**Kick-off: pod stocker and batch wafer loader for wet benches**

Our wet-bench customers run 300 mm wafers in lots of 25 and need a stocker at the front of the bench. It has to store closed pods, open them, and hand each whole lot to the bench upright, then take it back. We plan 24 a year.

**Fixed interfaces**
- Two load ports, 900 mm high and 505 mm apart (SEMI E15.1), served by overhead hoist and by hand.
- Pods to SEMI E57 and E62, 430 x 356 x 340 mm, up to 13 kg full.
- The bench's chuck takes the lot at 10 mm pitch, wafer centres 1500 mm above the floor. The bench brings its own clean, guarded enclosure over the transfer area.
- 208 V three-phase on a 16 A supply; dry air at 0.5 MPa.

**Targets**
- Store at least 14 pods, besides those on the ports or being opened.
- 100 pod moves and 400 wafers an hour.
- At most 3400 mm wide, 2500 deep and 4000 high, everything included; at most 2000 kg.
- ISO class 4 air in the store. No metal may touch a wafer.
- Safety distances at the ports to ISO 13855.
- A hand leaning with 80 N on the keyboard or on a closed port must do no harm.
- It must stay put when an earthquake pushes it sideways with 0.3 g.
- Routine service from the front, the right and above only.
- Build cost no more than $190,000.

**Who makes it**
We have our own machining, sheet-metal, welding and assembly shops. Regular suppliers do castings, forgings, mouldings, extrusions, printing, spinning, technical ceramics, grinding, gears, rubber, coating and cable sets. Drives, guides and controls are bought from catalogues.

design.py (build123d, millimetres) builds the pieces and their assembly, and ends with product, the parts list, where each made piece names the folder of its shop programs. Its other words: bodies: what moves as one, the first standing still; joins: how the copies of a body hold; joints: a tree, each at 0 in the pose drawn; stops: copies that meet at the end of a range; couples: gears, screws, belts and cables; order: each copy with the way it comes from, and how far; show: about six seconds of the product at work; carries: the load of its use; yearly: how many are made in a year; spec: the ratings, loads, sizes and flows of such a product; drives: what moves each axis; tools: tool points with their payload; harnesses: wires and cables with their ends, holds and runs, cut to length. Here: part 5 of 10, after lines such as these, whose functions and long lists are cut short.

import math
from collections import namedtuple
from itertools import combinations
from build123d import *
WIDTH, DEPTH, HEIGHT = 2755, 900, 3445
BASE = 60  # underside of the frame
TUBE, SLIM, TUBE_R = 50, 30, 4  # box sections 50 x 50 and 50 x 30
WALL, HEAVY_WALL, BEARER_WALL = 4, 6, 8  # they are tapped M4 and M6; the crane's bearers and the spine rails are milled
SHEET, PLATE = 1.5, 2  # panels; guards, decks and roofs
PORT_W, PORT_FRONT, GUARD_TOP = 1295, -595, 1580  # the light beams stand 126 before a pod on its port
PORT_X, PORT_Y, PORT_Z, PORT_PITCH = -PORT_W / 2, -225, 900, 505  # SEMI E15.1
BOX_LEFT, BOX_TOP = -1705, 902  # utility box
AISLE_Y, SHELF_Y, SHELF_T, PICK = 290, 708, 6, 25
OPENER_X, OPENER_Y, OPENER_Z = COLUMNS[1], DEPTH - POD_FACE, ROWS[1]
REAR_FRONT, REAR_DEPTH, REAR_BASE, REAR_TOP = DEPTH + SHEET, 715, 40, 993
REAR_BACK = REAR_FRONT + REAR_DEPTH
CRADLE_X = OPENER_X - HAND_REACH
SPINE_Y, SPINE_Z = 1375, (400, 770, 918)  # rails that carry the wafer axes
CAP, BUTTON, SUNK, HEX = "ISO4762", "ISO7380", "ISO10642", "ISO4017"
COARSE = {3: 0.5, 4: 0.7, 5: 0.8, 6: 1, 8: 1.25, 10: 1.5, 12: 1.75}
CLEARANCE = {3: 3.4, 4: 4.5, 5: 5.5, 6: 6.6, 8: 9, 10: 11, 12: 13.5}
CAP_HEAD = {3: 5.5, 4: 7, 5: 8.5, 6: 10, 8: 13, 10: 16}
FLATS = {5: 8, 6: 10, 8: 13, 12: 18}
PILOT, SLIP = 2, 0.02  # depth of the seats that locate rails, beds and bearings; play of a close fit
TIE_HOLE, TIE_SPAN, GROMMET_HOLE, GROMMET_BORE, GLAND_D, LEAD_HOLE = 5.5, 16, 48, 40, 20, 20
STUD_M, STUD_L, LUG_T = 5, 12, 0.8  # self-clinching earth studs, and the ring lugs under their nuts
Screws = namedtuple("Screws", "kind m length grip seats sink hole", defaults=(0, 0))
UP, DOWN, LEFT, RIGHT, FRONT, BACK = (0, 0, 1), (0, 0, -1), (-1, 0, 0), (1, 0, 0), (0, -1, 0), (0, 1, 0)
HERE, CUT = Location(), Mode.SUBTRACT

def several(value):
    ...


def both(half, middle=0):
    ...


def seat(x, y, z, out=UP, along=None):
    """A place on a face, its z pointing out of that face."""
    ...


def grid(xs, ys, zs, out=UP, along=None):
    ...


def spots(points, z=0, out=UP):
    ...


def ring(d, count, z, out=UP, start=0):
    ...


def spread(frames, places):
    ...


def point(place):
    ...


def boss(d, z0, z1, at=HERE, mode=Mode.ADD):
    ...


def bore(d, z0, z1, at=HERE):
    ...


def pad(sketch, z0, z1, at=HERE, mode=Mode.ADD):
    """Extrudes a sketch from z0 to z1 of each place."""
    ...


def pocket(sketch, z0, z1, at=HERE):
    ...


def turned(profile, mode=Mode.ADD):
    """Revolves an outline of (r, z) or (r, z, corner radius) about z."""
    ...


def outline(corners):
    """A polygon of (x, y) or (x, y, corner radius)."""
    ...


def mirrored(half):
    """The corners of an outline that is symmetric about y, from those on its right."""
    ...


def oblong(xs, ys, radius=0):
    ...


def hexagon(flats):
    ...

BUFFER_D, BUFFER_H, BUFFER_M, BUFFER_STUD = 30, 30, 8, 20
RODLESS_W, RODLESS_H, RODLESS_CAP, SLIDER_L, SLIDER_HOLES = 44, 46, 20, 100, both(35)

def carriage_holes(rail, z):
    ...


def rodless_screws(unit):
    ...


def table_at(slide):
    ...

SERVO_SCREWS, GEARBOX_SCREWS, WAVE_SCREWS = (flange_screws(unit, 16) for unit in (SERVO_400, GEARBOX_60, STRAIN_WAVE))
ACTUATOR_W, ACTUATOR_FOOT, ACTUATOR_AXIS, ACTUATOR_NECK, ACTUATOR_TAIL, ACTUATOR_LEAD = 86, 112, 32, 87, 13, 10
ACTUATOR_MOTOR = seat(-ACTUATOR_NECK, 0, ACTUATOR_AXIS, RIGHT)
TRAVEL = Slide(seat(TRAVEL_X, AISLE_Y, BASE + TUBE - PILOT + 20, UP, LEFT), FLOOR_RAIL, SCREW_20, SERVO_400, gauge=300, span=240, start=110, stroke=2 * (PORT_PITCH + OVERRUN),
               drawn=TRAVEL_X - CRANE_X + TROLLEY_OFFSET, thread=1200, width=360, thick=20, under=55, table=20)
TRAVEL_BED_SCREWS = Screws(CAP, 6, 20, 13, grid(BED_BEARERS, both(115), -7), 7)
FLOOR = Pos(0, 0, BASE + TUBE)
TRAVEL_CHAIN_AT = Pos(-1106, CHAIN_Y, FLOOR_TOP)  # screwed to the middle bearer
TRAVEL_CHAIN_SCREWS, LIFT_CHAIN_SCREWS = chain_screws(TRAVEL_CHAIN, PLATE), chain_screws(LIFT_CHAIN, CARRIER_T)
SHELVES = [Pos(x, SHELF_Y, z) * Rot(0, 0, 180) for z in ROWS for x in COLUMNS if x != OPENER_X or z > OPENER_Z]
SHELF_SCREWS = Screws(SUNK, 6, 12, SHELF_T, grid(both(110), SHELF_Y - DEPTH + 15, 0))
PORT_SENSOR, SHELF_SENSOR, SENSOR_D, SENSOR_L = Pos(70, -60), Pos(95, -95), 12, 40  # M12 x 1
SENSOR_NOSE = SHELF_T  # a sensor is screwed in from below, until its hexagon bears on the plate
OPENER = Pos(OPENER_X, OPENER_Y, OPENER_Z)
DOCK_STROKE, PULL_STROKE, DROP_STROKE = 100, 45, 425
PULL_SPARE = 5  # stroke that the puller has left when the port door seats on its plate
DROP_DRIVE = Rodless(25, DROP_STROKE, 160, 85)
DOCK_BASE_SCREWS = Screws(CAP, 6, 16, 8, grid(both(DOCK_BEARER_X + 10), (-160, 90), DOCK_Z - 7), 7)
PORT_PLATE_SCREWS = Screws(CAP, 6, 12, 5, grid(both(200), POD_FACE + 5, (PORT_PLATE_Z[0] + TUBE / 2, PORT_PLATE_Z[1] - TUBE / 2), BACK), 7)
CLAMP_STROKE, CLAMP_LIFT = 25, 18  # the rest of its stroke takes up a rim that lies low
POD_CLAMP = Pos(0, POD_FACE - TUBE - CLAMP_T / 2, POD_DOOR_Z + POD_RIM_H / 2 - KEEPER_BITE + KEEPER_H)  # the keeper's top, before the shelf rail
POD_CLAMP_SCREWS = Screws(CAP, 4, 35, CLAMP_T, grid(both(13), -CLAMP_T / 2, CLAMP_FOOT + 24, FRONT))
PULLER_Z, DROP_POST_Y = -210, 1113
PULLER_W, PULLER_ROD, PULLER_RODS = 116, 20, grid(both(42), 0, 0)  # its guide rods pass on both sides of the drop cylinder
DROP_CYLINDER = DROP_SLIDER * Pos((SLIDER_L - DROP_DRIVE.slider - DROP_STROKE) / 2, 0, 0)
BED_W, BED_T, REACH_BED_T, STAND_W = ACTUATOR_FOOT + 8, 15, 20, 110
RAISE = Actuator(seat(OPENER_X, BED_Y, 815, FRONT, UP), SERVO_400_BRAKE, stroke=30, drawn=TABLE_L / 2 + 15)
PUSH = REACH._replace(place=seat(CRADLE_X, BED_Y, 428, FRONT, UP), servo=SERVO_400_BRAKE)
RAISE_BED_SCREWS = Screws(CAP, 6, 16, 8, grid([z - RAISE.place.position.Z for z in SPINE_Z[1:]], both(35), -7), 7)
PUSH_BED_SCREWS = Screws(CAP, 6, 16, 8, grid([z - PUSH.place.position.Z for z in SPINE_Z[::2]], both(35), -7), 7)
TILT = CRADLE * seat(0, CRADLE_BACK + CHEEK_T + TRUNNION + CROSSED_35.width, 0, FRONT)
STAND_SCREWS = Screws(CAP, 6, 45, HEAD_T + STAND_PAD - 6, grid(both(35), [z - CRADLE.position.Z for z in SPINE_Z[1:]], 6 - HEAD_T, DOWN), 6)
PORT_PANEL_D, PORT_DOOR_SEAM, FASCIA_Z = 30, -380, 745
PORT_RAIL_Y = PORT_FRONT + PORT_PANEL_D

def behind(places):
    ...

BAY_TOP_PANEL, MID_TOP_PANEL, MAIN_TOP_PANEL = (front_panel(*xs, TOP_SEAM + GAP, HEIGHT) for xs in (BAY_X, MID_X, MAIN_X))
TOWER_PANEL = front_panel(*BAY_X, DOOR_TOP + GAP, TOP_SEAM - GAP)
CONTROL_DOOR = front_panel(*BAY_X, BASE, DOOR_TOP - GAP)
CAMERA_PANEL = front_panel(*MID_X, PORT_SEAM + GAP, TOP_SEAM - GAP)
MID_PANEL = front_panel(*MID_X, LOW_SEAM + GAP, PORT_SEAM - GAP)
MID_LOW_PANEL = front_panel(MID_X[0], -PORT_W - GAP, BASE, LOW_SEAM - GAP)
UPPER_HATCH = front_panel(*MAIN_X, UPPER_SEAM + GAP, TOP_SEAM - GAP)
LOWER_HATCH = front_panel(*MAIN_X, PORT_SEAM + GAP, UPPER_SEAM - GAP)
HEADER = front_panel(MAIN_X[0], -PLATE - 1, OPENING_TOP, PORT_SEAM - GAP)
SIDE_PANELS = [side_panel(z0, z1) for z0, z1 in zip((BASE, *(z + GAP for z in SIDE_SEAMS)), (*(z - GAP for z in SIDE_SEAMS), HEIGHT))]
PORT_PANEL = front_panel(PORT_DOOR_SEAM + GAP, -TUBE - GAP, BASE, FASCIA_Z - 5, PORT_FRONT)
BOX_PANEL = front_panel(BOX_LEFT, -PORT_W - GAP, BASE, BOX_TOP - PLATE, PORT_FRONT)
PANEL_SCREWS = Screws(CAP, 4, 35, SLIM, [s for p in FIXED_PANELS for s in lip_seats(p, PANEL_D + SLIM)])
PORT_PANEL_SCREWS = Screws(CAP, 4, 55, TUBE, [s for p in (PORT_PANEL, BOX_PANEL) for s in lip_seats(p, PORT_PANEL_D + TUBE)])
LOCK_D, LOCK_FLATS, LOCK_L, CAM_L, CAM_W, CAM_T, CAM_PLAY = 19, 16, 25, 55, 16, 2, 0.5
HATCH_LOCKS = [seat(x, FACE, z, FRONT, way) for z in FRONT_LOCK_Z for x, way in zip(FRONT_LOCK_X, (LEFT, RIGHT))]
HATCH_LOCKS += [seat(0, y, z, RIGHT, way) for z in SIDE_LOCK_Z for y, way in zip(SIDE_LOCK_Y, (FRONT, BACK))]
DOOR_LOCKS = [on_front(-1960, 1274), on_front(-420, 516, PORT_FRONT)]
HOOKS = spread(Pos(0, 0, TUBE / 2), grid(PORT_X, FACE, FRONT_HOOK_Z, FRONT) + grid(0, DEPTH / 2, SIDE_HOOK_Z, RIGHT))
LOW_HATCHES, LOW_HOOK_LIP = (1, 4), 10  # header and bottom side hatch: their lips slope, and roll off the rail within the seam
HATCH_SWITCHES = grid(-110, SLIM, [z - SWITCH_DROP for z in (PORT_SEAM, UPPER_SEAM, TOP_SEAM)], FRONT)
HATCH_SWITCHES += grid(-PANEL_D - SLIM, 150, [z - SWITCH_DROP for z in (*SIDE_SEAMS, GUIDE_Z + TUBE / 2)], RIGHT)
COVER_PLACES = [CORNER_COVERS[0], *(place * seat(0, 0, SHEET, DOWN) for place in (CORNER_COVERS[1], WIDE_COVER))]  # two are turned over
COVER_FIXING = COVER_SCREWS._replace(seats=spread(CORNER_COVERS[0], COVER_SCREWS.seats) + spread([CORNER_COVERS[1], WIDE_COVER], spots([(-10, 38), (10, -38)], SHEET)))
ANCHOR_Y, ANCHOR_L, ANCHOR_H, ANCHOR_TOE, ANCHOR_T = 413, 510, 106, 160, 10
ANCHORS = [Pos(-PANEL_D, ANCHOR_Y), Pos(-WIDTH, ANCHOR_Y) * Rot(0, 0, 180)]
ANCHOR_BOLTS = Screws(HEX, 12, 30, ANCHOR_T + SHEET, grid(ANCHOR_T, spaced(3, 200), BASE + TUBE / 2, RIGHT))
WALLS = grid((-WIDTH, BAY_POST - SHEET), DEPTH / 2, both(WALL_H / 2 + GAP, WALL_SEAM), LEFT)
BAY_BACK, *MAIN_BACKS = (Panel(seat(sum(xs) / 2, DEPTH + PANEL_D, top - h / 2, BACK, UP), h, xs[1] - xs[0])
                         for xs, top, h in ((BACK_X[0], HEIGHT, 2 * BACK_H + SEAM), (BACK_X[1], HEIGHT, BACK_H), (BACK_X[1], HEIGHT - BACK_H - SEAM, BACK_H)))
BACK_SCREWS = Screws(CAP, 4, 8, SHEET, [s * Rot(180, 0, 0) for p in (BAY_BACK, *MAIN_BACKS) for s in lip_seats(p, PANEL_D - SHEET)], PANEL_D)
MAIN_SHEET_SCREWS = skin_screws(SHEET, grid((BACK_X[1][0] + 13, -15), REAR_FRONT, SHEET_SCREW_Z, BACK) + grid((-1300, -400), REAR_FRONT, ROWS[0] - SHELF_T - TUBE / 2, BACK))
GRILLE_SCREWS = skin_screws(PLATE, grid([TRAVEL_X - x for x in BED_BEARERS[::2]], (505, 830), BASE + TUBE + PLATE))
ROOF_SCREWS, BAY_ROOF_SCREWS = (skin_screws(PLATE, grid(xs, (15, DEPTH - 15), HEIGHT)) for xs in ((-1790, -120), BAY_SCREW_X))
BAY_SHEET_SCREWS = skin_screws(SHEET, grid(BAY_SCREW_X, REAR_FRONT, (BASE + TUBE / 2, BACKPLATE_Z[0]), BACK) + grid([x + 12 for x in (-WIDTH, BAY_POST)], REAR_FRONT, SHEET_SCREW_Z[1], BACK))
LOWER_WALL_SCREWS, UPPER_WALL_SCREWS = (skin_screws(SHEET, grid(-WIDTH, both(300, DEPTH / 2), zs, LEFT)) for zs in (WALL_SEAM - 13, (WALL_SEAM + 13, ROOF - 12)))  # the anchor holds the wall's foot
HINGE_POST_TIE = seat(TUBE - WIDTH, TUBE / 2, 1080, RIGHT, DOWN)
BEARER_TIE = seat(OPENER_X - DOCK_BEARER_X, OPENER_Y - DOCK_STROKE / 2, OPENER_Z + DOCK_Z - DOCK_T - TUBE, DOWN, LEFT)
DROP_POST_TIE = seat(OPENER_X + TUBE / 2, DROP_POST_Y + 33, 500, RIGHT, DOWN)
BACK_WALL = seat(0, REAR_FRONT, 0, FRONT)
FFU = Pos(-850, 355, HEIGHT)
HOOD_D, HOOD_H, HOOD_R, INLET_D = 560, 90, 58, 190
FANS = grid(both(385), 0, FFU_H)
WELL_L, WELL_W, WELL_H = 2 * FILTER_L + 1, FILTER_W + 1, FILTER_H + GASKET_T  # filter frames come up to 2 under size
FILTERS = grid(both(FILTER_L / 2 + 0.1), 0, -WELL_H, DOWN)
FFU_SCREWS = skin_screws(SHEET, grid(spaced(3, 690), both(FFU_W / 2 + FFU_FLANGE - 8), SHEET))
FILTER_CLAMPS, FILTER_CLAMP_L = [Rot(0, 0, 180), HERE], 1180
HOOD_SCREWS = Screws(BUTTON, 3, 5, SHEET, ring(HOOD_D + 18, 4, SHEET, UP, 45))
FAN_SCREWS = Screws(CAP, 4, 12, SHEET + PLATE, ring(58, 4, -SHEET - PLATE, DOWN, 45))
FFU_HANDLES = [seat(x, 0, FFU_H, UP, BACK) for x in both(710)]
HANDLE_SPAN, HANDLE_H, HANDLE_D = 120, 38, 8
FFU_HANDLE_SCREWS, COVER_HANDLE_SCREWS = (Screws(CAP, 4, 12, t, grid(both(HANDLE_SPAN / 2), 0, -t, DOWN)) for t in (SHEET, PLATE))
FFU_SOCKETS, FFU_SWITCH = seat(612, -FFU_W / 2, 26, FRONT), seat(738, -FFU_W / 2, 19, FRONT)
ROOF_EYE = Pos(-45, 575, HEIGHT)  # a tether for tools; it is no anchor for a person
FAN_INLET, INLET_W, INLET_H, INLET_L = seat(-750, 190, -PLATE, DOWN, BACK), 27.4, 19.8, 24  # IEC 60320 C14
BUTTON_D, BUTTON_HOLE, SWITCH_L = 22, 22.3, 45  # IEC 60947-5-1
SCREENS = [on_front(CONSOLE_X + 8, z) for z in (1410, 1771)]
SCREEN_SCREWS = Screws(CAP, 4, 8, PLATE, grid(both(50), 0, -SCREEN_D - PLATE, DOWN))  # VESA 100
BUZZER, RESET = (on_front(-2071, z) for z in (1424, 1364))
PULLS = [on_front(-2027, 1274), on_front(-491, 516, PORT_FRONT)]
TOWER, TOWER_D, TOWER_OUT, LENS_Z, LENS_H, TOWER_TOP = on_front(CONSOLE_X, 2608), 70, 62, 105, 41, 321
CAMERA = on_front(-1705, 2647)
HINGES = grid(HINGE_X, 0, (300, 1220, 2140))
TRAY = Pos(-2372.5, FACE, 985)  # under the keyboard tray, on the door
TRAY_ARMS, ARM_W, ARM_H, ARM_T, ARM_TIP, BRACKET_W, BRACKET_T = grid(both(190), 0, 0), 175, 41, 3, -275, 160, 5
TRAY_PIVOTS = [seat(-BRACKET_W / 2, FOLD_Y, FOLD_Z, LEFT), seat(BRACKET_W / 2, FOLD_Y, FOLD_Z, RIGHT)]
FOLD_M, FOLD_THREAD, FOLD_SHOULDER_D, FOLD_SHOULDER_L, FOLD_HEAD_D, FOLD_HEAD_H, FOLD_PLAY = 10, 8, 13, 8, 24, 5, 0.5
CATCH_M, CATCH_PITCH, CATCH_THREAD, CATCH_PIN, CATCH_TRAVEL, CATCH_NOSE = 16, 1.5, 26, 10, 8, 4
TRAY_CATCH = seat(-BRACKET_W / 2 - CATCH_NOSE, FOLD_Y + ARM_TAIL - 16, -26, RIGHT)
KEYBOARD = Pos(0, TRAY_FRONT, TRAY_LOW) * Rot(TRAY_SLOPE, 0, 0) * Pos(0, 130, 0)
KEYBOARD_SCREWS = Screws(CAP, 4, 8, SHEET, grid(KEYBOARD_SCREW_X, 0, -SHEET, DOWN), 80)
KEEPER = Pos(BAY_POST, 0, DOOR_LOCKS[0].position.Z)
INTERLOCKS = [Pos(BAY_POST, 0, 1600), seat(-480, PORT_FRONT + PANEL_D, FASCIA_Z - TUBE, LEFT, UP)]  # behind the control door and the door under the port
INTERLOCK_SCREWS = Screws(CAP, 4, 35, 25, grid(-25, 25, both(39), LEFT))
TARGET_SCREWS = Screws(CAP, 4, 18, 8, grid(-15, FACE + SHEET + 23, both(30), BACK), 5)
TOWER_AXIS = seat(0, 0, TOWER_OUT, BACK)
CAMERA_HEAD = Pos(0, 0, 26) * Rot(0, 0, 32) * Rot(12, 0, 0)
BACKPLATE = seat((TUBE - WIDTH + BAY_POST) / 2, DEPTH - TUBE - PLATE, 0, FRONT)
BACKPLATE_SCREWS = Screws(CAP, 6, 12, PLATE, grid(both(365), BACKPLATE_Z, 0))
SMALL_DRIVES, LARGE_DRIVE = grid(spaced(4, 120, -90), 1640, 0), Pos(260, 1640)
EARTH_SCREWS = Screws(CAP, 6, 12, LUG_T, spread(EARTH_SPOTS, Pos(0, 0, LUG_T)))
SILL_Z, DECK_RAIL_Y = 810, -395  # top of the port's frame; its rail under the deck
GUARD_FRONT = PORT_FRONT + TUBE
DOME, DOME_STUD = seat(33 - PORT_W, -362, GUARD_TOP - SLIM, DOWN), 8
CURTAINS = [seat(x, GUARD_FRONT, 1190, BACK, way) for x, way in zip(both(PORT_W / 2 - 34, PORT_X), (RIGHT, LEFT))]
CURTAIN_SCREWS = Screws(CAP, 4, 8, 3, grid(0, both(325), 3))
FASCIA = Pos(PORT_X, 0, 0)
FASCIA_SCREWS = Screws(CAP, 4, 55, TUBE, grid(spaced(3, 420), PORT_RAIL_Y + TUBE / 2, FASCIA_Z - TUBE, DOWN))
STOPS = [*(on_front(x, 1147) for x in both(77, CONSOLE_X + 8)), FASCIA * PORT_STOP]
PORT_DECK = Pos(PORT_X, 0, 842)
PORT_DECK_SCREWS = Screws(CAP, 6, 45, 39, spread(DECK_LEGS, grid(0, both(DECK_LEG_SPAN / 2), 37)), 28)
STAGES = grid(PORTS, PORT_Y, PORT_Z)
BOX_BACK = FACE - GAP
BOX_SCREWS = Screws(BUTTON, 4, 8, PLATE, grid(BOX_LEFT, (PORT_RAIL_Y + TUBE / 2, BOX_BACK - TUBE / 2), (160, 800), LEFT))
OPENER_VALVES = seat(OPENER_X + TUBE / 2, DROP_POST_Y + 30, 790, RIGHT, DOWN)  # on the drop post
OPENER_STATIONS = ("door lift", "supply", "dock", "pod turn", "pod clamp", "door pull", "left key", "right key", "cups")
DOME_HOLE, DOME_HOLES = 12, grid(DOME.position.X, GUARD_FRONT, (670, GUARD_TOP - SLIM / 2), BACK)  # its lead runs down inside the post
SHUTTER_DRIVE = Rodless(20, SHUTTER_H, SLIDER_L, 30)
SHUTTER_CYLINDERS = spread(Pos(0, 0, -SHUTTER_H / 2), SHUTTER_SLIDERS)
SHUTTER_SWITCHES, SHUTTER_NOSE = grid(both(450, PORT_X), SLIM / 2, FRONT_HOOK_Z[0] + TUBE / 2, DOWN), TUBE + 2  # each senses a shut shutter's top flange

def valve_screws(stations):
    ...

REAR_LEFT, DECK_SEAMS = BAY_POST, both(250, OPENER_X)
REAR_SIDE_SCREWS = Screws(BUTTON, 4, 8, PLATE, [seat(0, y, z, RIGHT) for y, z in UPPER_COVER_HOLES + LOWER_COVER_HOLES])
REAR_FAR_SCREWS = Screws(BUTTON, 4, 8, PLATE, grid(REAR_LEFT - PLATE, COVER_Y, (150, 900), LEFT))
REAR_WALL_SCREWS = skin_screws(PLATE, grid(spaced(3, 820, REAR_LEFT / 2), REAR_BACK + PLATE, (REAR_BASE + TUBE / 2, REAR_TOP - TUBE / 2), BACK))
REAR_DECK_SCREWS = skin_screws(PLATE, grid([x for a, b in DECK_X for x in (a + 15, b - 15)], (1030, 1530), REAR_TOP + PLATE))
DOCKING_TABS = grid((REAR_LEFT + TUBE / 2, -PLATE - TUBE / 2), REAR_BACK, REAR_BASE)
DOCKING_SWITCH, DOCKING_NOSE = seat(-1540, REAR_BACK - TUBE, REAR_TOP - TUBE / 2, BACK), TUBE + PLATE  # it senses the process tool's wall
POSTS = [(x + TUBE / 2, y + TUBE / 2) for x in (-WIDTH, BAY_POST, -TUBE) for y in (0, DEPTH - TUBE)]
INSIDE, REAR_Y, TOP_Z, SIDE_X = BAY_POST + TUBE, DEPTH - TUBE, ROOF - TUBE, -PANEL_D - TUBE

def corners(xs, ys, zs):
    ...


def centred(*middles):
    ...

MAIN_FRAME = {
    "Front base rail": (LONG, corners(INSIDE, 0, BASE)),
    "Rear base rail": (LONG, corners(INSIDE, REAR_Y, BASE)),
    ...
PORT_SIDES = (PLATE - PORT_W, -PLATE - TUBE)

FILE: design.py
BOX_X, BOX_RAIL_Z = BOX_LEFT + PLATE, (BASE, BOX_TOP - PLATE - TUBE)
PORT_FRAME = {
    "Port base rail": ((PORT_W - 2 * TUBE, TUBE, TUBE), corners(TUBE - PORT_W, PORT_RAIL_Y, BASE)),
    "Port top rail": ((PORT_W - 2 * TUBE, TUBE, TUBE), corners(TUBE - PORT_W, PORT_RAIL_Y, FASCIA_Z - TUBE)),
    "Guard post": ((TUBE, TUBE, GUARD_TOP - BASE), corners((-PORT_W, -TUBE), PORT_FRONT, BASE)),
    "Port side rail": ((SLIM, -TUBE - GUARD_FRONT, TUBE), corners((PLATE - PORT_W, -PLATE - SLIM), GUARD_FRONT, (BASE, SILL_Z - TUBE))),
    "Port rear post": ((TUBE, TUBE, SILL_Z - BASE), corners(PORT_SIDES, -TUBE, BASE)),
    "Sill": ((PORT_W - 2 * (TUBE + PLATE), TUBE, TUBE), corners(PORT_SIDES[0] + TUBE, -TUBE, SILL_Z - TUBE)),
    "Deck rail": ((PORT_W - 2 * (SLIM + PLATE), TUBE, TUBE), corners(PORT_SIDES[0] + SLIM, centred(DECK_RAIL_Y), SILL_Z - TUBE)),
    "Guard rail": ((TUBE, BOX_BACK - GUARD_FRONT, SLIM), corners(PORT_SIDES, GUARD_FRONT, GUARD_TOP - SLIM)),
    "Box front rail": ((-PORT_W - BOX_X - TUBE, TUBE, TUBE), corners(BOX_X + TUBE, PORT_RAIL_Y, BOX_RAIL_Z)),
    "Box post": ((TUBE, TUBE, BOX_TOP - PLATE - BASE), corners(BOX_X, (PORT_RAIL_Y, BOX_BACK - TUBE), BASE)),
    "Box side rail": ((TUBE, BOX_BACK - PORT_RAIL_Y - 2 * TUBE, TUBE), corners(BOX_X, PORT_RAIL_Y + TUBE, BOX_RAIL_Z)),
}
REAR_SIDES, REAR_LEVELS = (REAR_LEFT, -PLATE - TUBE), (REAR_BASE, REAR_TOP - TUBE)
REAR_LONG = (REAR_SIDES[1] - INSIDE, TUBE, TUBE)
REAR_FRAME = {
    "Unit long rail": (REAR_LONG, corners(INSIDE, REAR_FRONT, REAR_BASE) + corners(INSIDE, REAR_BACK - TUBE, REAR_LEVELS)),
    "Unit front post": ((TUBE, TUBE, REAR_TOP - REAR_BASE), corners(REAR_SIDES, REAR_FRONT, REAR_BASE)),
    "Unit rear post": ((TUBE, TUBE, REAR_TOP - REAR_BASE), corners(REAR_SIDES, REAR_BACK - TUBE, REAR_BASE)),
    "Unit side rail": ((TUBE, REAR_DEPTH - 2 * TUBE, TUBE), corners(REAR_SIDES, REAR_FRONT + TUBE, REAR_LEVELS)),
    "Spine post": ((TUBE, TUBE, REAR_TOP - REAR_BASE - 2 * TUBE), corners(REAR_SIDES, SPINE_Y, REAR_BASE + TUBE)),
    "Low spine rail": (REAR_LONG, corners(INSIDE, SPINE_Y, centred(SPINE_Z[0]))),
    "Spine rail": (REAR_LONG, corners(INSIDE, SPINE_Y, centred(*SPINE_Z[1:]))),
    "Spine strut": ((TUBE, REAR_BACK - SPINE_Y - 2 * TUBE, TUBE), corners(REAR_SIDES, SPINE_Y + TUBE, 120)),
    "Deck bearer": ((TUBE, REAR_DEPTH - TUBE, TUBE), corners(centred(*DECK_SEAMS), REAR_FRONT, REAR_TOP - TUBE)),
    "Drop post bearer": ((TUBE, REAR_DEPTH - 2 * TUBE, TUBE), corners(centred(OPENER_X), REAR_FRONT + TUBE, REAR_BASE)),
    "Drop post": ((TUBE, TUBE, 850), corners(centred(OPENER_X), DROP_POST_Y, REAR_BASE + TUBE)),
    "Drop post strut": ((TUBE, SPINE_Y - DROP_POST_Y - TUBE, TUBE), corners(centred(OPENER_X), DROP_POST_Y + TUBE, centred(SPINE_Z[0]))),
}
MEMBERS = MAIN_FRAME | PORT_FRAME | REAR_FRAME
HEAVY_MEMBERS = ("Front corner post", "Rear corner post", "Front bay post", "Rear bay post", "Mid post", "Bay rear rail", "Shelf rail",
                 "Opener bearer", "Side top rail", "Sill", "Deck rail", "Drop post")
# The heads of the bolts between the frames pass the near wall of a post, and bear on its far wall. Both sets of holes are drilled in the welded frames
PORT_BOLTS = Screws(CAP, 6, 12, WALL, grid([x + TUBE / 2 for x in PORT_SIDES], -WALL, (200, 680), FRONT), TUBE - WALL)
REAR_BOLTS = Screws(CAP, 6, 12, WALL + SHEET, grid((INSIDE - 13, -27), REAR_FRONT + WALL, (250, 760), BACK), TUBE - WALL)
BED_SEAT, BED_SEAT_FLOOR = mirrored([(TUBE, y, 12) for y in both(TRAVEL.width / 2 + 5)]), Pos(TUBE / 2, AISLE_Y - TUBE, TUBE - PILOT)
# The seats of hand, pusher and cradle are milled and drilled in one set-up of the welded rear frame; their shoulders keep beds and stand upright
SPINE_SEAT, STAND_SEAT = (mirrored([(width / 2 + 0.05, y, 12) for y in both(TUBE)]) for width in (BED_W, STAND_W))
PUSH_FLOOR, RAISE_FLOOR = grid((CRADLE_X - INSIDE, OPENER_X - INSIDE), PILOT, TUBE / 2, FRONT)
STAND_FLOOR = seat(CRADLE_X - INSIDE, TUBE - PILOT, TUBE / 2, BACK)
PLUG_H, BOSS_D, EYE_M, EYE_PITCH = 20, 24, 16, 2
RAIL_FEET = spots([(-2615, 25), (-2615, 875), (-1740, 25), (-1740, 875), (-45, 765), (-968, PORT_RAIL_Y + TUBE / 2), (-1565, PORT_RAIL_Y + TUBE / 2)], BASE)
POST_FEET = spots([(-25, 25), (-25, PORT_FRONT + 25)], BASE) + grid([x + TUBE / 2 for x in REAR_SIDES], (REAR_FRONT + TUBE / 2, REAR_BACK - TUBE / 2), REAR_BASE)
FEET = RAIL_FEET + POST_FEET
BOSSES = RAIL_FEET + [s * seat(0, 0, -ANCHOR_T - skin, DOWN) for anchor, skin in zip(ANCHORS, (0, SHEET)) for s in spread(anchor, ANCHOR_BOLTS.seats)]


def tapped_in_wall(screws, at=HERE, wall=HEAVY_WALL):
    return [(s * Pos(0, 0, -screws.grip), screws.m, wall) for s in spread(at, screws.seats)]


def switch_holes(place, across):
    """A safety switch is screwed into one wall of a rail, and passes the other."""
    return [(place * seat(0, 0, 0, DOWN), SENSOR_D, WALL), (place * Pos(0, 0, across), SENSOR_D + 2, WALL)]


def drilled_through(screws, at=HERE):
    return [(s, CLEARANCE[screws.m], screws.grip) for s in spread(at, screws.seats)]


FRAME_HOLES = [  # mouth, diameter, depth
    *(hole for screws in (PANEL_SCREWS, PORT_PANEL_SCREWS, PORT_BOLTS, REAR_BOLTS) for hole in drilled_through(screws)),
    *drilled_through(FASCIA_SCREWS, FASCIA),
    *((s * Pos(0, 0, bolts.sink), CAP_HEAD[bolts.m] + 1, WALL) for bolts in (PORT_BOLTS, REAR_BOLTS) for s in bolts.seats),
    *(hole for screws in (BACK_SCREWS, MAIN_SHEET_SCREWS, ROOF_SCREWS, BOX_SCREWS, EARTH_SCREWS) for hole in tapped_in_wall(screws)),
    *(hole for screws in (LOWER_WALL_SCREWS, UPPER_WALL_SCREWS, BAY_SHEET_SCREWS, BAY_ROOF_SCREWS) for hole in tapped_in_wall(screws)),
    *(hole for screws in (PORT_BOLTS, REAR_BOLTS, REAR_SIDE_SCREWS, REAR_FAR_SCREWS, REAR_WALL_SCREWS, REAR_DECK_SCREWS) for hole in tapped_in_wall(screws)),
    *tapped_in_wall(GRILLE_SCREWS, wall=BEARER_WALL),
    *tapped_in_wall(TRAVEL_CHAIN_SCREWS, TRAVEL_CHAIN_AT, BEARER_WALL),
    *tapped_in_wall(SHELF_SCREWS, SHELVES),
    *tapped_in_wall(TRAVEL_BED_SCREWS, TRAVEL.place),
    *tapped_in_wall(DOCK_BASE_SCREWS, OPENER),
    *tapped_in_wall(PORT_PLATE_SCREWS, OPENER),
    *tapped_in_wall(POD_CLAMP_SCREWS, OPENER * POD_CLAMP),
    *tapped_in_wall(rodless_screws(DROP_DRIVE), OPENER * DROP_CYLINDER),
    *tapped_in_wall(rodless_screws(SHUTTER_DRIVE), SHUTTER_CYLINDERS),
    *tapped_in_wall(RAISE_BED_SCREWS, RAISE.place),
    *tapped_in_wall(PUSH_BED_SCREWS, PUSH.place),
    *tapped_in_wall(STAND_SCREWS, TILT),
    *tapped_in_wall(PORT_DECK_SCREWS, PORT_DECK),
    *tapped_in_wall(CURTAIN_SCREWS, CURTAINS),
    *tapped_in_wall(BACKPLATE_SCREWS, BACKPLATE),
    *tapped_in_wall(INTERLOCK_SCREWS, INTERLOCKS),
    *tapped_in_wall(valve_screws(OPENER_STATIONS), OPENER_VALVES),
    *((place * Pos(0, 0, TUBE), BOSS_D, TUBE) for place in BOSSES),
    *(hole for place in HATCH_SWITCHES for hole in switch_holes(place, SLIM)),
    *switch_holes(DOCKING_SWITCH, TUBE),
    *(hole for place in SHUTTER_SWITCHES for hole in switch_holes(place, TUBE)),
    (DOME, 6, WALL),
    *((hole, TIE_HOLE, HEAVY_WALL) for hole in spread([HINGE_POST_TIE, BEARER_TIE, DROP_POST_TIE], grid(0, both(TIE_SPAN / 2), 0))),
    *((hole, DOME_HOLE, WALL) for hole in DOME_HOLES),
    (COVER_FIXING.seats[1] * Pos(0, 0, -SHEET - PLATE), CLEARANCE[4], WALL),
    (ROOF_EYE * Pos(0, 0, -PLATE), 6, HEAVY_WALL),
]
# A cam swings up into its slot, whose top end then keeps the hatch from being lifted off its hook
CAM_SLOT_L, CAM_SLOT_R = 54, 2.6
CAM_SLOTS = spread(Pos(0, 0, (CAM_W - CAM_SLOT_L) / 2 + 2.3), spread(HATCH_LOCKS, seat(CAM_L, 0, -LOCK_L - 3, LEFT)))  # the round end holds a locked hatch down
CAM_SLOT = mirrored([(CAM_SLOT_L / 2, -3, CAM_SLOT_R), (CAM_SLOT_L / 2, 3, CAM_SLOT_R)])


def member_at(place):
    """The copy of a frame member that a place lies in, and that member's corner."""
    spot = tuple(place.position)
    for name, (size, starts) in MEMBERS.items():
        for k, start in enumerate(starts, 1):
            if all(a < p < a + s for a, p, s in zip(start, spot, size)):
                return name, k, Pos(*start)


def cam_slots(name):
    return [member_at(slot)[2].inverse() * slot for slot in CAM_SLOTS if member_at(slot)[0] == name]


def member(name, wall=0):
    """A length of box section. All its copies are drilled in one jig."""
    size, wall = MEMBERS[name][0], wall or (HEAVY_WALL if name in HEAVY_MEMBERS else WALL)
    run = size.index(max(size))
    axis = (Axis.X, Axis.Y, Axis.Z)[run]
    with BuildPart() as tube:
        with Locations(Vector(size) / 2):
            Box(*size)
            fillet(tube.edges().filter_by(axis), TUBE_R)
            Box(*(s if k == run else s - 2 * wall for k, s in enumerate(size)), mode=CUT)
        for (mouth, d, depth), (owner, _, corner) in zip(FRAME_HOLES, HOLE_OWNERS):
            if owner == name:
                bore(d, -depth, 0, corner.inverse() * mouth)
        pocket(outline(CAM_SLOT), 0, 16, cam_slots(name))
    return tube.part


HOLE_OWNERS = [member_at(mouth * Pos(0, 0, -depth / 2)) for mouth, _, depth in FRAME_HOLES]


def make_front_base_rail():
    return member("Front base rail")


def make_rear_base_rail():
    return member("Rear base rail")


def make_bed_bearer():
    """The seats of all three are milled to one plane once the frame is welded."""
    with BuildPart() as bearer:
        add(member("Bed bearer", BEARER_WALL))
        pocket(outline(BED_SEAT), 0, PILOT, BED_SEAT_FLOOR)
    return bearer.part


def make_side_base_rail():
    return member("Side base rail")


def make_front_corner_post():
    return member("Front corner post")


def make_rear_corner_post():
    return member("Rear corner post")


def make_front_bay_post():
    return member("Front bay post")


def make_rear_bay_post():
    return member("Rear bay post")


def make_mid_post():
    return member("Mid post")


def make_wall_rail():
    return member("Wall rail")


def make_bay_base_rail():
    return member("Bay base rail")


def make_bay_rear_rail():
    return member("Bay rear rail")


def make_shelf_rail():
    return member("Shelf rail")


def make_rear_top_rail():
    return member("Rear top rail")


def make_opener_post():
    return member("Opener post")


def make_opener_bearer():
    return member("Opener bearer")


def make_bay_front_rail():
    return member("Bay front rail")


def make_mid_front_rail():
    return member("Mid front rail")


def make_main_front_rail():
    return member("Main front rail")


def make_side_rail():
    return member("Side rail")


def make_side_top_rail():
    return member("Side top rail")


def make_roof_bearer():
    return member("Roof bearer")


def make_guide_beam():
    return member("Guide beam")


def make_port_base_rail():
    return member("Port base rail")


def make_port_top_rail():
    return member("Port top rail")


def make_guard_post():
    return member("Guard post")


def make_port_side_rail():
    return member("Port side rail")


def make_port_rear_post():
    return member("Port rear post")


def make_sill():
    return member("Sill")


def make_deck_rail():
    return member("Deck rail")


def make_guard_rail():
    return member("Guard rail")


def make_box_front_rail():
    return member("Box front rail")


def make_box_post():
    return member("Box post")


def make_box_side_rail():
    return member("Box side rail")


def make_unit_long_rail():
    return member("Unit long rail")


def make_unit_front_post():
    return member("Unit front post")


def make_unit_rear_post():
    return member("Unit rear post")


def make_unit_side_rail():
    return member("Unit side rail")


def make_spine_post():
    return member("Spine post")


def make_low_spine_rail():
    with BuildPart() as rail:
        add(member("Low spine rail", BEARER_WALL))
        pocket(outline(SPINE_SEAT), 0, PILOT, PUSH_FLOOR)
    return rail.part


def make_spine_rail():
    with BuildPart() as rail:
        add(member("Spine rail", BEARER_WALL))
        pocket(outline(SPINE_SEAT), 0, PILOT, [PUSH_FLOOR, RAISE_FLOOR])
        pocket(outline(STAND_SEAT), 0, PILOT, STAND_FLOOR)
    return rail.part


def make_spine_strut():
    return member("Spine strut")


def make_deck_bearer():
    return member("Deck bearer")


def make_drop_post_bearer():
    return member("Drop post bearer")


def make_drop_post():
    return member("Drop post")


def make_drop_post_strut():
    return member("Drop post strut")


def tube_plug(wall, m=12):
    with BuildPart() as plug:
        pad(oblong(both(TUBE / 2 - wall), both(TUBE / 2 - wall), 2), 0, PLUG_H)
        bore(m, 0, PLUG_H)
    return plug.part


def make_post_plug():
    return tube_plug(HEAVY_WALL)


def make_eye_plug():
    return tube_plug(HEAVY_WALL, EYE_M)


def make_foot_plug():
    return tube_plug(WALL)


def make_post_cap():
    with BuildPart() as cap:
        pad(oblong(both(TUBE / 2 - WALL), both(TUBE / 2 - WALL), 1), -WALL, 0)
    return cap.part


def make_tapped_boss():
    with BuildPart() as sleeve:
        boss(BOSS_D, 0, TUBE)
        bore(12, 0, TUBE)
        bore(13, 24, TUBE)
    return sleeve.part


def make_levelling_foot(height):
    with BuildPart() as foot:
        turned([(0, 0), (30, 0), (30, 6, 2), (12, 17, 4), (8, 21), (6, 21), (6, 108), (0, 108)])
        pad(hexagon(17), 21, 28)
        pad(hexagon(FLATS[12]), height - 6, height)  # its lock nut, run up against the frame
    return foot.part


def make_eye_bolt(m, shoulder, outer, inner, height, shank):
    with BuildPart() as bolt:
        turned([(0, -shank), (m / 2, -shank), (m / 2, 0), (shoulder / 2, 0), (shoulder / 2, 0.3 * m), (shoulder / 4, 0.9 * m), (0, 0.9 * m)])
        with Locations(seat(0, 0, height - outer / 2 + 1.5, FRONT)):
            Torus((outer + inner) / 4, (outer - inner) / 4)
    return bolt.part


# ======== List of pieces: the places of the copies, the entry for product, and the bodies that share the copies among them
# Sets of screws are named here by their use, and go into the product by their size.
Piece = namedtuple("Piece", "places entry bodies part", defaults=(None,))
SCREW_NAMES = {CAP: "Cap screw", BUTTON: "Button screw", SUNK: "Countersunk screw", HEX: "Hexagon bolt"}
INOX, ALU_SHEET, ALUMINA = "stainless steel 304", "aluminium 5052-H32", "ceramic Al2O3"
WHITE, BLACK, BRUSHED, POLISHED, SMOKED, TAN = "#f4f4f4 paint", "black paint", "brushed stainless steel", "polished stainless steel", "#303030 plastic", "#b8a888 plastic"
CAM_LOCK, DOOR_HINGE = "snap-in cam lock 19 x 25, 1000 N, keyed alike, cam 55 with adjustable grip", "weld-on lift-off hinge 80"
FAN = "EC external rotor motor with centrifugal fan wheel 280, 200 to 240 V 170 W, 1900 rpm"
MONITOR, WALL_CAMERA = "panel-mount touch monitor 15 inch, 24 V 25 W", "wall camera on a ball foot, 24 V"
STOP_BUTTON, RESET_BUTTON, PORT_BUTTON = "emergency stop 22 mm, head 40, 2 NC", "push button 22 mm, lit, 24 V", "shrouded push button 22 mm, lit, 24 V"
LIGHT_TOWER, GUIDE_ROLLER = "light tower 70, four tiers, wall elbow, 24 V", "eccentric roller 28 x 18, throw 2.5, sealed, polyurethane tyre"
ROUND_CYLINDER, GUIDED_CYLINDER = f"air cylinder ISO 6432, 20 x {DOCK_STROKE}, cushioned", f"guided air cylinder 20 x {PULL_STROKE + PULL_SPARE}, two rods {PULLER_ROD} in ball bushings"
CLAMP_CYLINDER = f"guided air cylinder 16 x {CLAMP_STROKE}, two rods 10"
BALL_SCREW = f"ball screw and nut {TRAVEL.screw.d} x {TRAVEL.screw.lead}, thread {TRAVEL.thread} long, 11.1 kN"
SAFETY_SWITCH = "inductive safety interlock switch M12, range 4, two channels, for series wiring, PL d, 24 V"
LASER_SENSOR = "laser distance sensor M12, class 1, 24 V"
SHOULDER_SCREW = f"shoulder screw {FOLD_SHOULDER_D} x {FOLD_SHOULDER_L}, M{FOLD_M}, low head {FOLD_HEAD_D}, with locking patch"
INDEX_PLUNGER = f"index plunger M{CATCH_M}x{CATCH_PITCH}, pin {CATCH_PIN}, travel {CATCH_TRAVEL}, with rest position and lock nut"
GLAND = "cable gland M20 x 1.5 with locknut, cable 7 to 13 mm"
SWIVEL, VANE = "pneumatic rotary table actuator, 180 degrees, 5 N m, damped ends", "pneumatic vane actuator, 90 degrees, 0.7 N m"


def piece(places, entry, *bodies):
    return Piece(list(several(places)), entry, bodies or ("frame",))


def made(material, finish):
    return {"material": material, "finish": finish}


def standard(name):
    return {"bought": name}


def bought(name, material, finish, grams, threads=()):
    return {"bought": name, "material": material, "finish": finish, "grams": round(grams)} | ({"threads": threads} if threads else {})


def screwed(screws, at=HERE, *bodies):
    size = f"M{screws.m}x{screws.length}"
    return piece(spread(at, screws.seats), standard(f"{screws.kind} {size}"), *bodies)._replace(part=f"{SCREW_NAMES[screws.kind]} {size}")


def female(d, z0, z1, pitch=0, at=HERE):
    return [{"male": False, "d": d, "pitch": pitch or COARSE[d], "from": point(p * Pos(0, 0, z0)), "to": point(p * Pos(0, 0, z1))} for p in several(at)]


def male(d, z0, z1, pitch=0):
    return [thread | {"male": True} for thread in female(d, z0, z1, pitch)]


def tapped(screws, at=HERE, through=0):
    return female(screws.m, -screws.grip, -screws.grip - through if through else -screws.length - 2 * COARSE[screws.m], at=spread(at, screws.seats))


def servo_case(servo):
    return bought(servo.name, "aluminium and steel", BLACK, servo.grams[0])


def servo_shaft(servo):
    return bought(servo.name, "steel", "steel", servo.grams[1])


def geared(box, finish, grams):
    return bought(f"{box.servo.name}, with {box.name}", "steel and aluminium", finish, grams)


def gearbox_case(box):
    return geared(box, "aluminium", box.grams[0])


def gearbox_output(box):
    return geared(box, "steel", box.grams[1])


def gear_motor(box):
    return geared(box, BLACK, box.servo.grams[0])


def gear_rotor(box):
    return geared(box, "steel", box.grams[2] + box.servo.grams[1])


def rail_entry(rail, length):
    return bought(f"profile rail and carriage {rail.size}, clean-room grease", "hardened steel", "steel", rail.grams_mm * length)


def carriage_entry(rail):
    return rail_entry(rail, 0) | {"grams": rail.grams, "threads": female(rail.m, 0, -rail.deep, at=carriage_holes(rail, rail.top))}


def actuator_part(actuator, grams, threads=()):
    kind = "" if actuator is RAISE else "covered, with suction port, "
    return bought(f"ball screw actuator {ACTUATOR_W}, lead {ACTUATOR_LEAD}, stroke {actuator.stroke}, {kind}clean-room grease", "hardened steel", "steel", grams, threads)


def actuator_body(actuator):
    return actuator_part(actuator, 2300 + 10.5 * actuator.stroke, tapped(SERVO_SCREWS, ACTUATOR_MOTOR, 11))


def support_entry(kind, screw, part):
    return bought(f"end support bearing unit {kind}{screw.journal}", "steel", "blackened steel", screw.grams[part])


def outer_ring(bearing):
    return bought(f"crossed roller bearing {bearing.bore} x {bearing.od} x {bearing.width}, bolted, sealed", "bearing steel", "steel", bearing.grams[0])


def inner_ring(bearing):
    return outer_ring(bearing) | {"grams": bearing.grams[1], "threads": female(bearing.m, 0, bearing.width, at=ring(bearing.inner, bearing.count, 0))}


def belt_entry(sizes, grams):
    return bought(f"timing belt HTD {sizes}", "polyurethane rubber", "black rubber", grams) | {"flexible": True}


def chain_entry(chain):
    return bought(f"energy chain {chain.high} x {chain.wide} inside, R {chain.radius}, with end brackets", "PA6-GF30", "black plastic", chain.grams)


def grommet_entry(thick):
    return bought(f"rubber grommet {GROMMET_HOLE} x {GROMMET_BORE}, {thick} mm panel", "rubber", "black rubber", 8) | {"flexible": True}


def sensor_entry(name, nose=SENSOR_NOSE):
    return bought(name, "stainless steel", "steel", 25 + nose / 2, male(SENSOR_D, 0, -nose, 1))


def rodless_name(unit, sensor="end switches"):
    return f"rodless air cylinder {unit.bore} x {unit.stroke} with ball guide for {unit.moment} N m, spring-applied brake, {sensor}"


def on_bed(where):
    return spread(TRAVEL.place, where(TRAVEL))


def on_trolley(where):
    return spread(table_at(TRAVEL), where(TRAVEL))


PAINTED, ANODISED, HARD_ANODISED = made("steel DC01", WHITE), made("aluminium 6061-T6", "anodised aluminium"), made("aluminium 6061-T6", "grey anodised aluminium")
FRAME_STEEL = made("mild steel S235", WHITE)
LEVELLING_FOOT = bought("levelling foot M12 x 80 with lock nut, steel base 60, 500 kg", "stainless steel", "chrome", 270, male(12, 28, 108))
END_BUFFER = bought("rubber buffer 30 x 30, stud M8", "rubber", "black rubber", 42, male(BUFFER_M, 0, -BUFFER_STUD))
FLANGE_NUT = bought(f"serrated flange nut M{STUD_M}, class 8, DIN 6923", "steel", "zinc steel", 2, female(STUD_M, 0, 5))
RING_NUT = bought("ring nut M22 x 1.5", "PA6", "black plastic", 2, female(BUTTON_D, 0, 6, 1.5))
BOW_HANDLE = bought("bow handle 120 x 8, M4", "stainless steel", "chrome", 68, female(4, 0, 12, at=grid(both(HANDLE_SPAN / 2), 0, 0)))
SLIDER_THREADS = female(6, 0, -12, at=grid(SLIDER_HOLES, 0, RODLESS_H))
DROP_UNIT = rodless_name(DROP_DRIVE, "end switches and magnetostrictive linear encoder, SSI, 0.01 mm, 4 kHz")
POD_COLOUR = "#c8742c plastic"
FOUP = bought("FOUP for 25 wafers of 300 mm", "PC", POD_COLOUR, 4500) | {"prop": True}
POD_SEATS = ["frame"] * len(SHELVES + STAGES) + ["opener stage"]
ROLLER_SEATS = {"front roller": "trolley", "rear roller": "trolley", "turn roller": "carriage", "upper roller": "upper arm", "fore roller": "forearm"}
EARTHED = ("frame", "frame", "control door")

PIECES = {
    # Frames
    **{name: piece([Pos(*start) for start in starts], made(INOX, BRUSHED) if name in REAR_FRAME else FRAME_STEEL) for name, (_, starts) in MEMBERS.items()},
    "Post plug": piece(POST_FEET[0], FRAME_STEEL),
    "Eye plug": piece(spots(POSTS, HEIGHT, DOWN), FRAME_STEEL),
    "Post cap": piece(grid(both(PORT_W / 2 - TUBE / 2, PORT_X), PORT_FRONT + TUBE / 2, GUARD_TOP), FRAME_STEEL),
    "Tapped boss": piece(BOSSES, FRAME_STEEL),
    "Docking tab": piece(DOCKING_TABS, made(INOX, BRUSHED)),
    "Levelling foot": piece(spots([point(foot)[:2] for foot in FEET if foot.position.Z == BASE]), LEVELLING_FOOT),
    "Rear levelling foot": piece(spots([point(foot)[:2] for foot in FEET if foot.position.Z == REAR_BASE]), LEVELLING_FOOT),
    "Lifting eye": piece(spots(POSTS, HEIGHT), bought("eye bolt DIN580 M16, 700 kg, stainless A2", "stainless steel", "chrome", 273, male(EYE_M, 0, -27, EYE_PITCH))),
    "Lanyard eye": piece(ROOF_EYE, bought("eye bolt M6 with small eye, stainless A2", "stainless steel", "chrome", 30, male(6, 0, -13))),
    "Anchor foot": piece(ANCHORS, made(INOX, BRUSHED)),
    "Anchor back": piece(ANCHORS, made(INOX, BRUSHED)),
    "Anchor gusset": piece(spread(ANCHORS, grid(ANCHOR_T, both(100), ANCHOR_T, FRONT)), made(INOX, BRUSHED)),
    "Anchor bolt": screwed(ANCHOR_BOLTS, ANCHORS),
    # Panels
    "Bay top panel": piece(BAY_TOP_PANEL.place, PAINTED),
    "Mid top panel": piece(MID_TOP_PANEL.place, PAINTED),
    "Main top panel": piece(MAIN_TOP_PANEL.place, PAINTED),
    "Tower panel": piece(TOWER_PANEL.place, PAINTED),
    "Camera panel": piece(CAMERA_PANEL.place, PAINTED),

    "Mid panel": piece(MID_PANEL.place, PAINTED),
    "Mid low panel": piece(MID_LOW_PANEL.place, PAINTED),
    "Port panel": piece(PORT_PANEL.place, PAINTED),
    "Box panel": piece(BOX_PANEL.place, PAINTED),
    "Panel screw": screwed(PANEL_SCREWS),
    "Port panel screw": screwed(PORT_PANEL_SCREWS),
    "Header": piece(HEADER.place, PAINTED),
    "Lower hatch": piece(LOWER_HATCH.place, PAINTED),
    "Upper hatch": piece(UPPER_HATCH.place, PAINTED),
    "Bottom side hatch": piece(SIDE_PANELS[0].place, PAINTED),
    "Lower side hatch": piece(SIDE_PANELS[1].place, PAINTED),
    "Upper side hatch": piece(SIDE_PANELS[2].place, PAINTED),
    "Top side hatch": piece(SIDE_PANELS[3].place, PAINTED),
    "Hatch hook": piece([hook for k, hook in enumerate(HOOKS, 1) if k not in LOW_HATCHES], PAINTED),
    "Low hatch hook": piece([HOOKS[k - 1] for k in LOW_HATCHES], PAINTED),
    "Lock barrel": piece(HATCH_LOCKS, bought(CAM_LOCK, "zinc", "chrome", 28)),
    "Lock plug": piece(HATCH_LOCKS, bought(CAM_LOCK, "zinc", "chrome", 34)),
    "Door lock barrel": piece(DOOR_LOCKS, bought(CAM_LOCK, "zinc", "chrome", 28), "control door", "service door"),
    "Door lock plug": piece(DOOR_LOCKS, bought(CAM_LOCK, "zinc", "chrome", 34), "control lock", "service lock"),
    "Corner cover": piece(COVER_PLACES[:2], PAINTED),
    "Wide corner cover": piece(COVER_PLACES[2], PAINTED),
    "Corner cover screw": screwed(COVER_FIXING),
    "Anchor wall panel": piece(WALLS[0], PAINTED),
    "Wall panel": piece(WALLS[1], PAINTED),
    "Lower wall screw": screwed(LOWER_WALL_SCREWS),
    "Upper wall screw": screwed(UPPER_WALL_SCREWS),
    "Bay back panel": piece(BAY_BACK.place, PAINTED),
    "Main back panel": piece([panel.place for panel in MAIN_BACKS], PAINTED),
    "Back panel screw": screwed(BACK_SCREWS),
    "Bay back sheet": piece(BACK_WALL, PAINTED),
    "Bay sheet screw": screwed(BAY_SHEET_SCREWS),
    "Main back sheet": piece(BACK_WALL, PAINTED),
    "Main sheet screw": screwed(MAIN_SHEET_SCREWS),
    "Bay floor": piece(FLOOR, PAINTED),
    "Floor grille": piece(FLOOR, made(INOX, BRUSHED)),
    "Grille screw": screwed(GRILLE_SCREWS),
    # Roof and fan filter unit
    "Bay roof": piece(HERE, PAINTED),
    "Bay roof screw": screwed(BAY_ROOF_SCREWS),
    "Main roof": piece(HERE, PAINTED),
    "Roof screw": screwed(ROOF_SCREWS),
    "Fan housing": piece(FFU, made(ALU_SHEET, "#b4b7b6 paint")),
    "Fan housing screw": screwed(FFU_SCREWS, FFU),
    "Fan hood": piece(spread(FFU, FANS), made(ALU_SHEET, "#262626 paint")),
    "Inlet guard": piece(spread(FFU * Pos(0, 0, HOOD_H), FANS), made(ALU_SHEET, "#262626 paint")),
    "Hood screw": screwed(HOOD_SCREWS, spread(FFU, FANS)),
    "Fan motor": piece(spread(FFU, FANS), bought(FAN, "aluminium and steel", BLACK, 1300, tapped(FAN_SCREWS))),
    "Fan wheel": piece(spread(FFU, FANS), bought(FAN, "PA6-GF30", "black plastic", 1100), "left fan", "right fan"),
    "Fan screw": screwed(FAN_SCREWS, spread(FFU, FANS)),
    "Filter": piece(spread(FFU, FILTERS), bought("ULPA filter U15 730 x 570 x 66 with 6 mm gasket", "aluminium and glass fibre", "white plastic", 4200)),
    "Filter tray": piece(FFU, PAINTED),
    "Filter clamp": piece(spread(FFU, FILTER_CLAMPS), made(ALU_SHEET, "#b4b7b6 paint")),
    "Roof channel": piece(FFU * seat(0, 0, -WELL_H - PLATE, DOWN), made("steel DC01", WHITE)),
    "Fan channel": piece(behind(spread(FFU, FANS)), made(ALU_SHEET, "#b4b7b6 paint")),
    "Fan sockets": piece(FFU * FFU_SOCKETS, bought("socket box, mains and bus, 230 V", "PC", "white plastic", 90, male(BUTTON_D, 0, -12, 1.5))),
    "Fan switch": piece(FFU * FFU_SWITCH, bought("panel switch 230 V 6 A", "PC", "grey plastic", 30, male(BUTTON_D, 0, -12, 1.5))),
    "Fan inlet": piece(FFU * FAN_INLET, bought("sealed snap-in appliance inlet C14, screw terminals, 250 V 10 A", "PA6", "black plastic", 12)),
    "Fan box nut": piece(behind(spread(FFU, [FFU_SOCKETS, FFU_SWITCH])), RING_NUT),
    "Fan handle": piece(spread(FFU, FFU_HANDLES), BOW_HANDLE),
    "Fan handle screw": screwed(FFU_HANDLE_SCREWS, spread(FFU, FFU_HANDLES)),
    # Console
    "Control door": piece(CONTROL_DOOR.place, PAINTED, "control door"),
    "Door stiffener": piece(CONTROL_DOOR.place * seat(-370, 0, -SHEET, DOWN), PAINTED, "control door"),
    "Door channel": piece(CONTROL_DOOR.place * seat(341, 0, -SHEET, DOWN), PAINTED, "control door"),
    "Frame hinge": piece(HINGES, bought(DOOR_HINGE, "stainless steel 304", WHITE, 60)),
    "Door hinge": piece(HINGES, bought(DOOR_HINGE, "stainless steel 304", WHITE, 35), "control door"),
    "Lock keeper": piece(KEEPER, FRAME_STEEL),
    "Door switch": piece(INTERLOCKS, bought("coded safety door switch, 2 NC, 24 V", "PBT", "red plastic", 90)),
    "Door switch screw": screwed(INTERLOCK_SCREWS, INTERLOCKS),
    "Target pad": piece(INTERLOCKS, made("mild steel S235", WHITE), "control door", "service door"),
    "Door target": piece(INTERLOCKS, bought("coded target for a safety door switch", "PBT", "red plastic", 40), "control door", "service door"),
    "Target screw": screwed(TARGET_SCREWS, INTERLOCKS, "control door", "service door"),
    "Screen": piece(SCREENS, bought(MONITOR, "aluminium and plastics", "#1e1e1e plastic", 3000, tapped(SCREEN_SCREWS)), "control door"),
    "Screen glass": piece(SCREENS, bought(MONITOR, "glass", "#303030 plastic", 350), "control door"),
    "Screen clamp": piece(SCREENS, PAINTED, "control door"),
    "Screen screw": screwed(SCREEN_SCREWS, SCREENS, "control door"),
    "Stop guard": piece(STOPS, bought("guard ring for a 22 mm emergency stop, SEMI S2", "PA6", "#f0b010 plastic", 30), "control door", "control door", "frame"),
    "Stop switch": piece(spread(STOPS, Pos(0, 0, 2)), bought(STOP_BUTTON, "PA6", "black plastic", 42, male(BUTTON_D, 0, -16, 1.5)), "control door", "control door", "frame"),
    "Stop head": piece(spread(STOPS, Pos(0, 0, 2)), bought(STOP_BUTTON, "PA6", "#c8202c plastic", 14), "control door", "control door", "frame"),
    "Buzzer": piece(BUZZER, bought("panel buzzer 22 mm, 24 V", "PA6", "black plastic", 25, male(BUTTON_D, 0, -16, 1.5)), "control door"),
    "Reset button": piece(RESET, bought(RESET_BUTTON, "PA6", "black plastic", 35, male(BUTTON_D, 0, -16, 1.5)), "control door"),
    "Reset cap": piece(RESET * Pos(0, 0, 10), bought(RESET_BUTTON, "PC", "white plastic", 3), "control door"),
    "Console nut": piece(behind([*STOPS[:2], BUZZER, RESET]), RING_NUT, "control door"),
    "Flush pull": piece(PULLS, bought("snap-in flush pull 90 x 140", "ABS", "black plastic", 55), "control door", "service door"),
    "Tray bracket": piece(spread(TRAY, TRAY_ARMS), PAINTED, "control door"),
    "Tray arm": piece(spread(TRAY, TRAY_ARMS), PAINTED, "keyboard tray"),
    "Tray pivot": piece(spread(spread(TRAY, TRAY_ARMS), TRAY_PIVOTS), bought(SHOULDER_SCREW, "stainless steel", "chrome", 29, male(FOLD_M, 0, -FOLD_THREAD)), "control door"),
    "Index plunger body": piece(TRAY * TRAY_ARMS[1] * TRAY_CATCH, bought(INDEX_PLUNGER, "steel", "zinc steel", 56, male(CATCH_M, CATCH_THREAD, 0, CATCH_PITCH)), "control door"),
    "Index plunger pin": piece(TRAY * TRAY_ARMS[1] * TRAY_CATCH, bought(INDEX_PLUNGER, "hardened steel", "blackened steel", 38), "tray catch"),
    "Tray pan": piece(TRAY, PAINTED, "keyboard tray"),
    "Tray cover": piece(TRAY, PAINTED, "keyboard tray"),
    "Keyboard": piece(TRAY * KEYBOARD, bought("sealed keyboard 344 x 120, USB", "ABS", "white plastic", 650, tapped(KEYBOARD_SCREWS)), "keyboard tray"),
    "Keyboard screw": screwed(KEYBOARD_SCREWS, TRAY * KEYBOARD, "keyboard tray"),
    "Tower base": piece(TOWER, bought(LIGHT_TOWER, "ABS", "#e6e6e6 plastic", 320, male(BUTTON_D, 0, -12, 1.5))),
    "Blue lens": piece(TOWER * TOWER_AXIS * Pos(0, 0, LENS_Z), bought(LIGHT_TOWER, "PC", "#1f66e0 plastic", 60)),
    "Green lens": piece(TOWER * TOWER_AXIS * Pos(0, 0, LENS_Z + LENS_H), bought(LIGHT_TOWER, "PC", "#1e9c28 plastic", 60)),
    "Yellow lens": piece(TOWER * TOWER_AXIS * Pos(0, 0, LENS_Z + 2 * LENS_H), bought(LIGHT_TOWER, "PC", "#f2dc1c plastic", 60)),
    "Red lens": piece(TOWER * TOWER_AXIS * Pos(0, 0, LENS_Z + 3 * LENS_H), bought(LIGHT_TOWER, "PC", "#e01c1c plastic", 60)),
    "Tower cap": piece(TOWER * TOWER_AXIS, bought(LIGHT_TOWER, "ABS", "#e6e6e6 plastic", 70)),
    "Camera": piece(CAMERA, bought(WALL_CAMERA, "aluminium", "#e6e6e6 paint", 190, male(BUTTON_D, 0, -12, 1.5))),
    "Camera lens": piece(CAMERA * CAMERA_HEAD * Pos(0, -6, 13), bought(WALL_CAMERA, "glass", "#505050 plastic", 1)),
    "Fitting nut": piece(behind([TOWER, CAMERA]), RING_NUT),
    # Control gear
    "Backplate": piece(BACKPLATE, made("galvanised steel DX51D", "zinc steel")),
    "Backplate screw": screwed(BACKPLATE_SCREWS, BACKPLATE),
    "Servo drive": piece(spread(BACKPLATE, SMALL_DRIVES), bought("two-axis servo drive 2 x 0.4 kW with safe stop SS1 and safe speed SLS, 200 to 240 V, 2.8 A, 60 x 168 x 195", "aluminium and plastics", "dark grey plastic", 1500)),
    "Lift servo drive": piece(BACKPLATE * LARGE_DRIVE, bought("servo drive 0.75 kW with safe stop SS1 and safe speed SLS, 200 to 240 V, 5.5 A, 70 x 168 x 180", "aluminium and plastics", "dark grey plastic", 1600)),
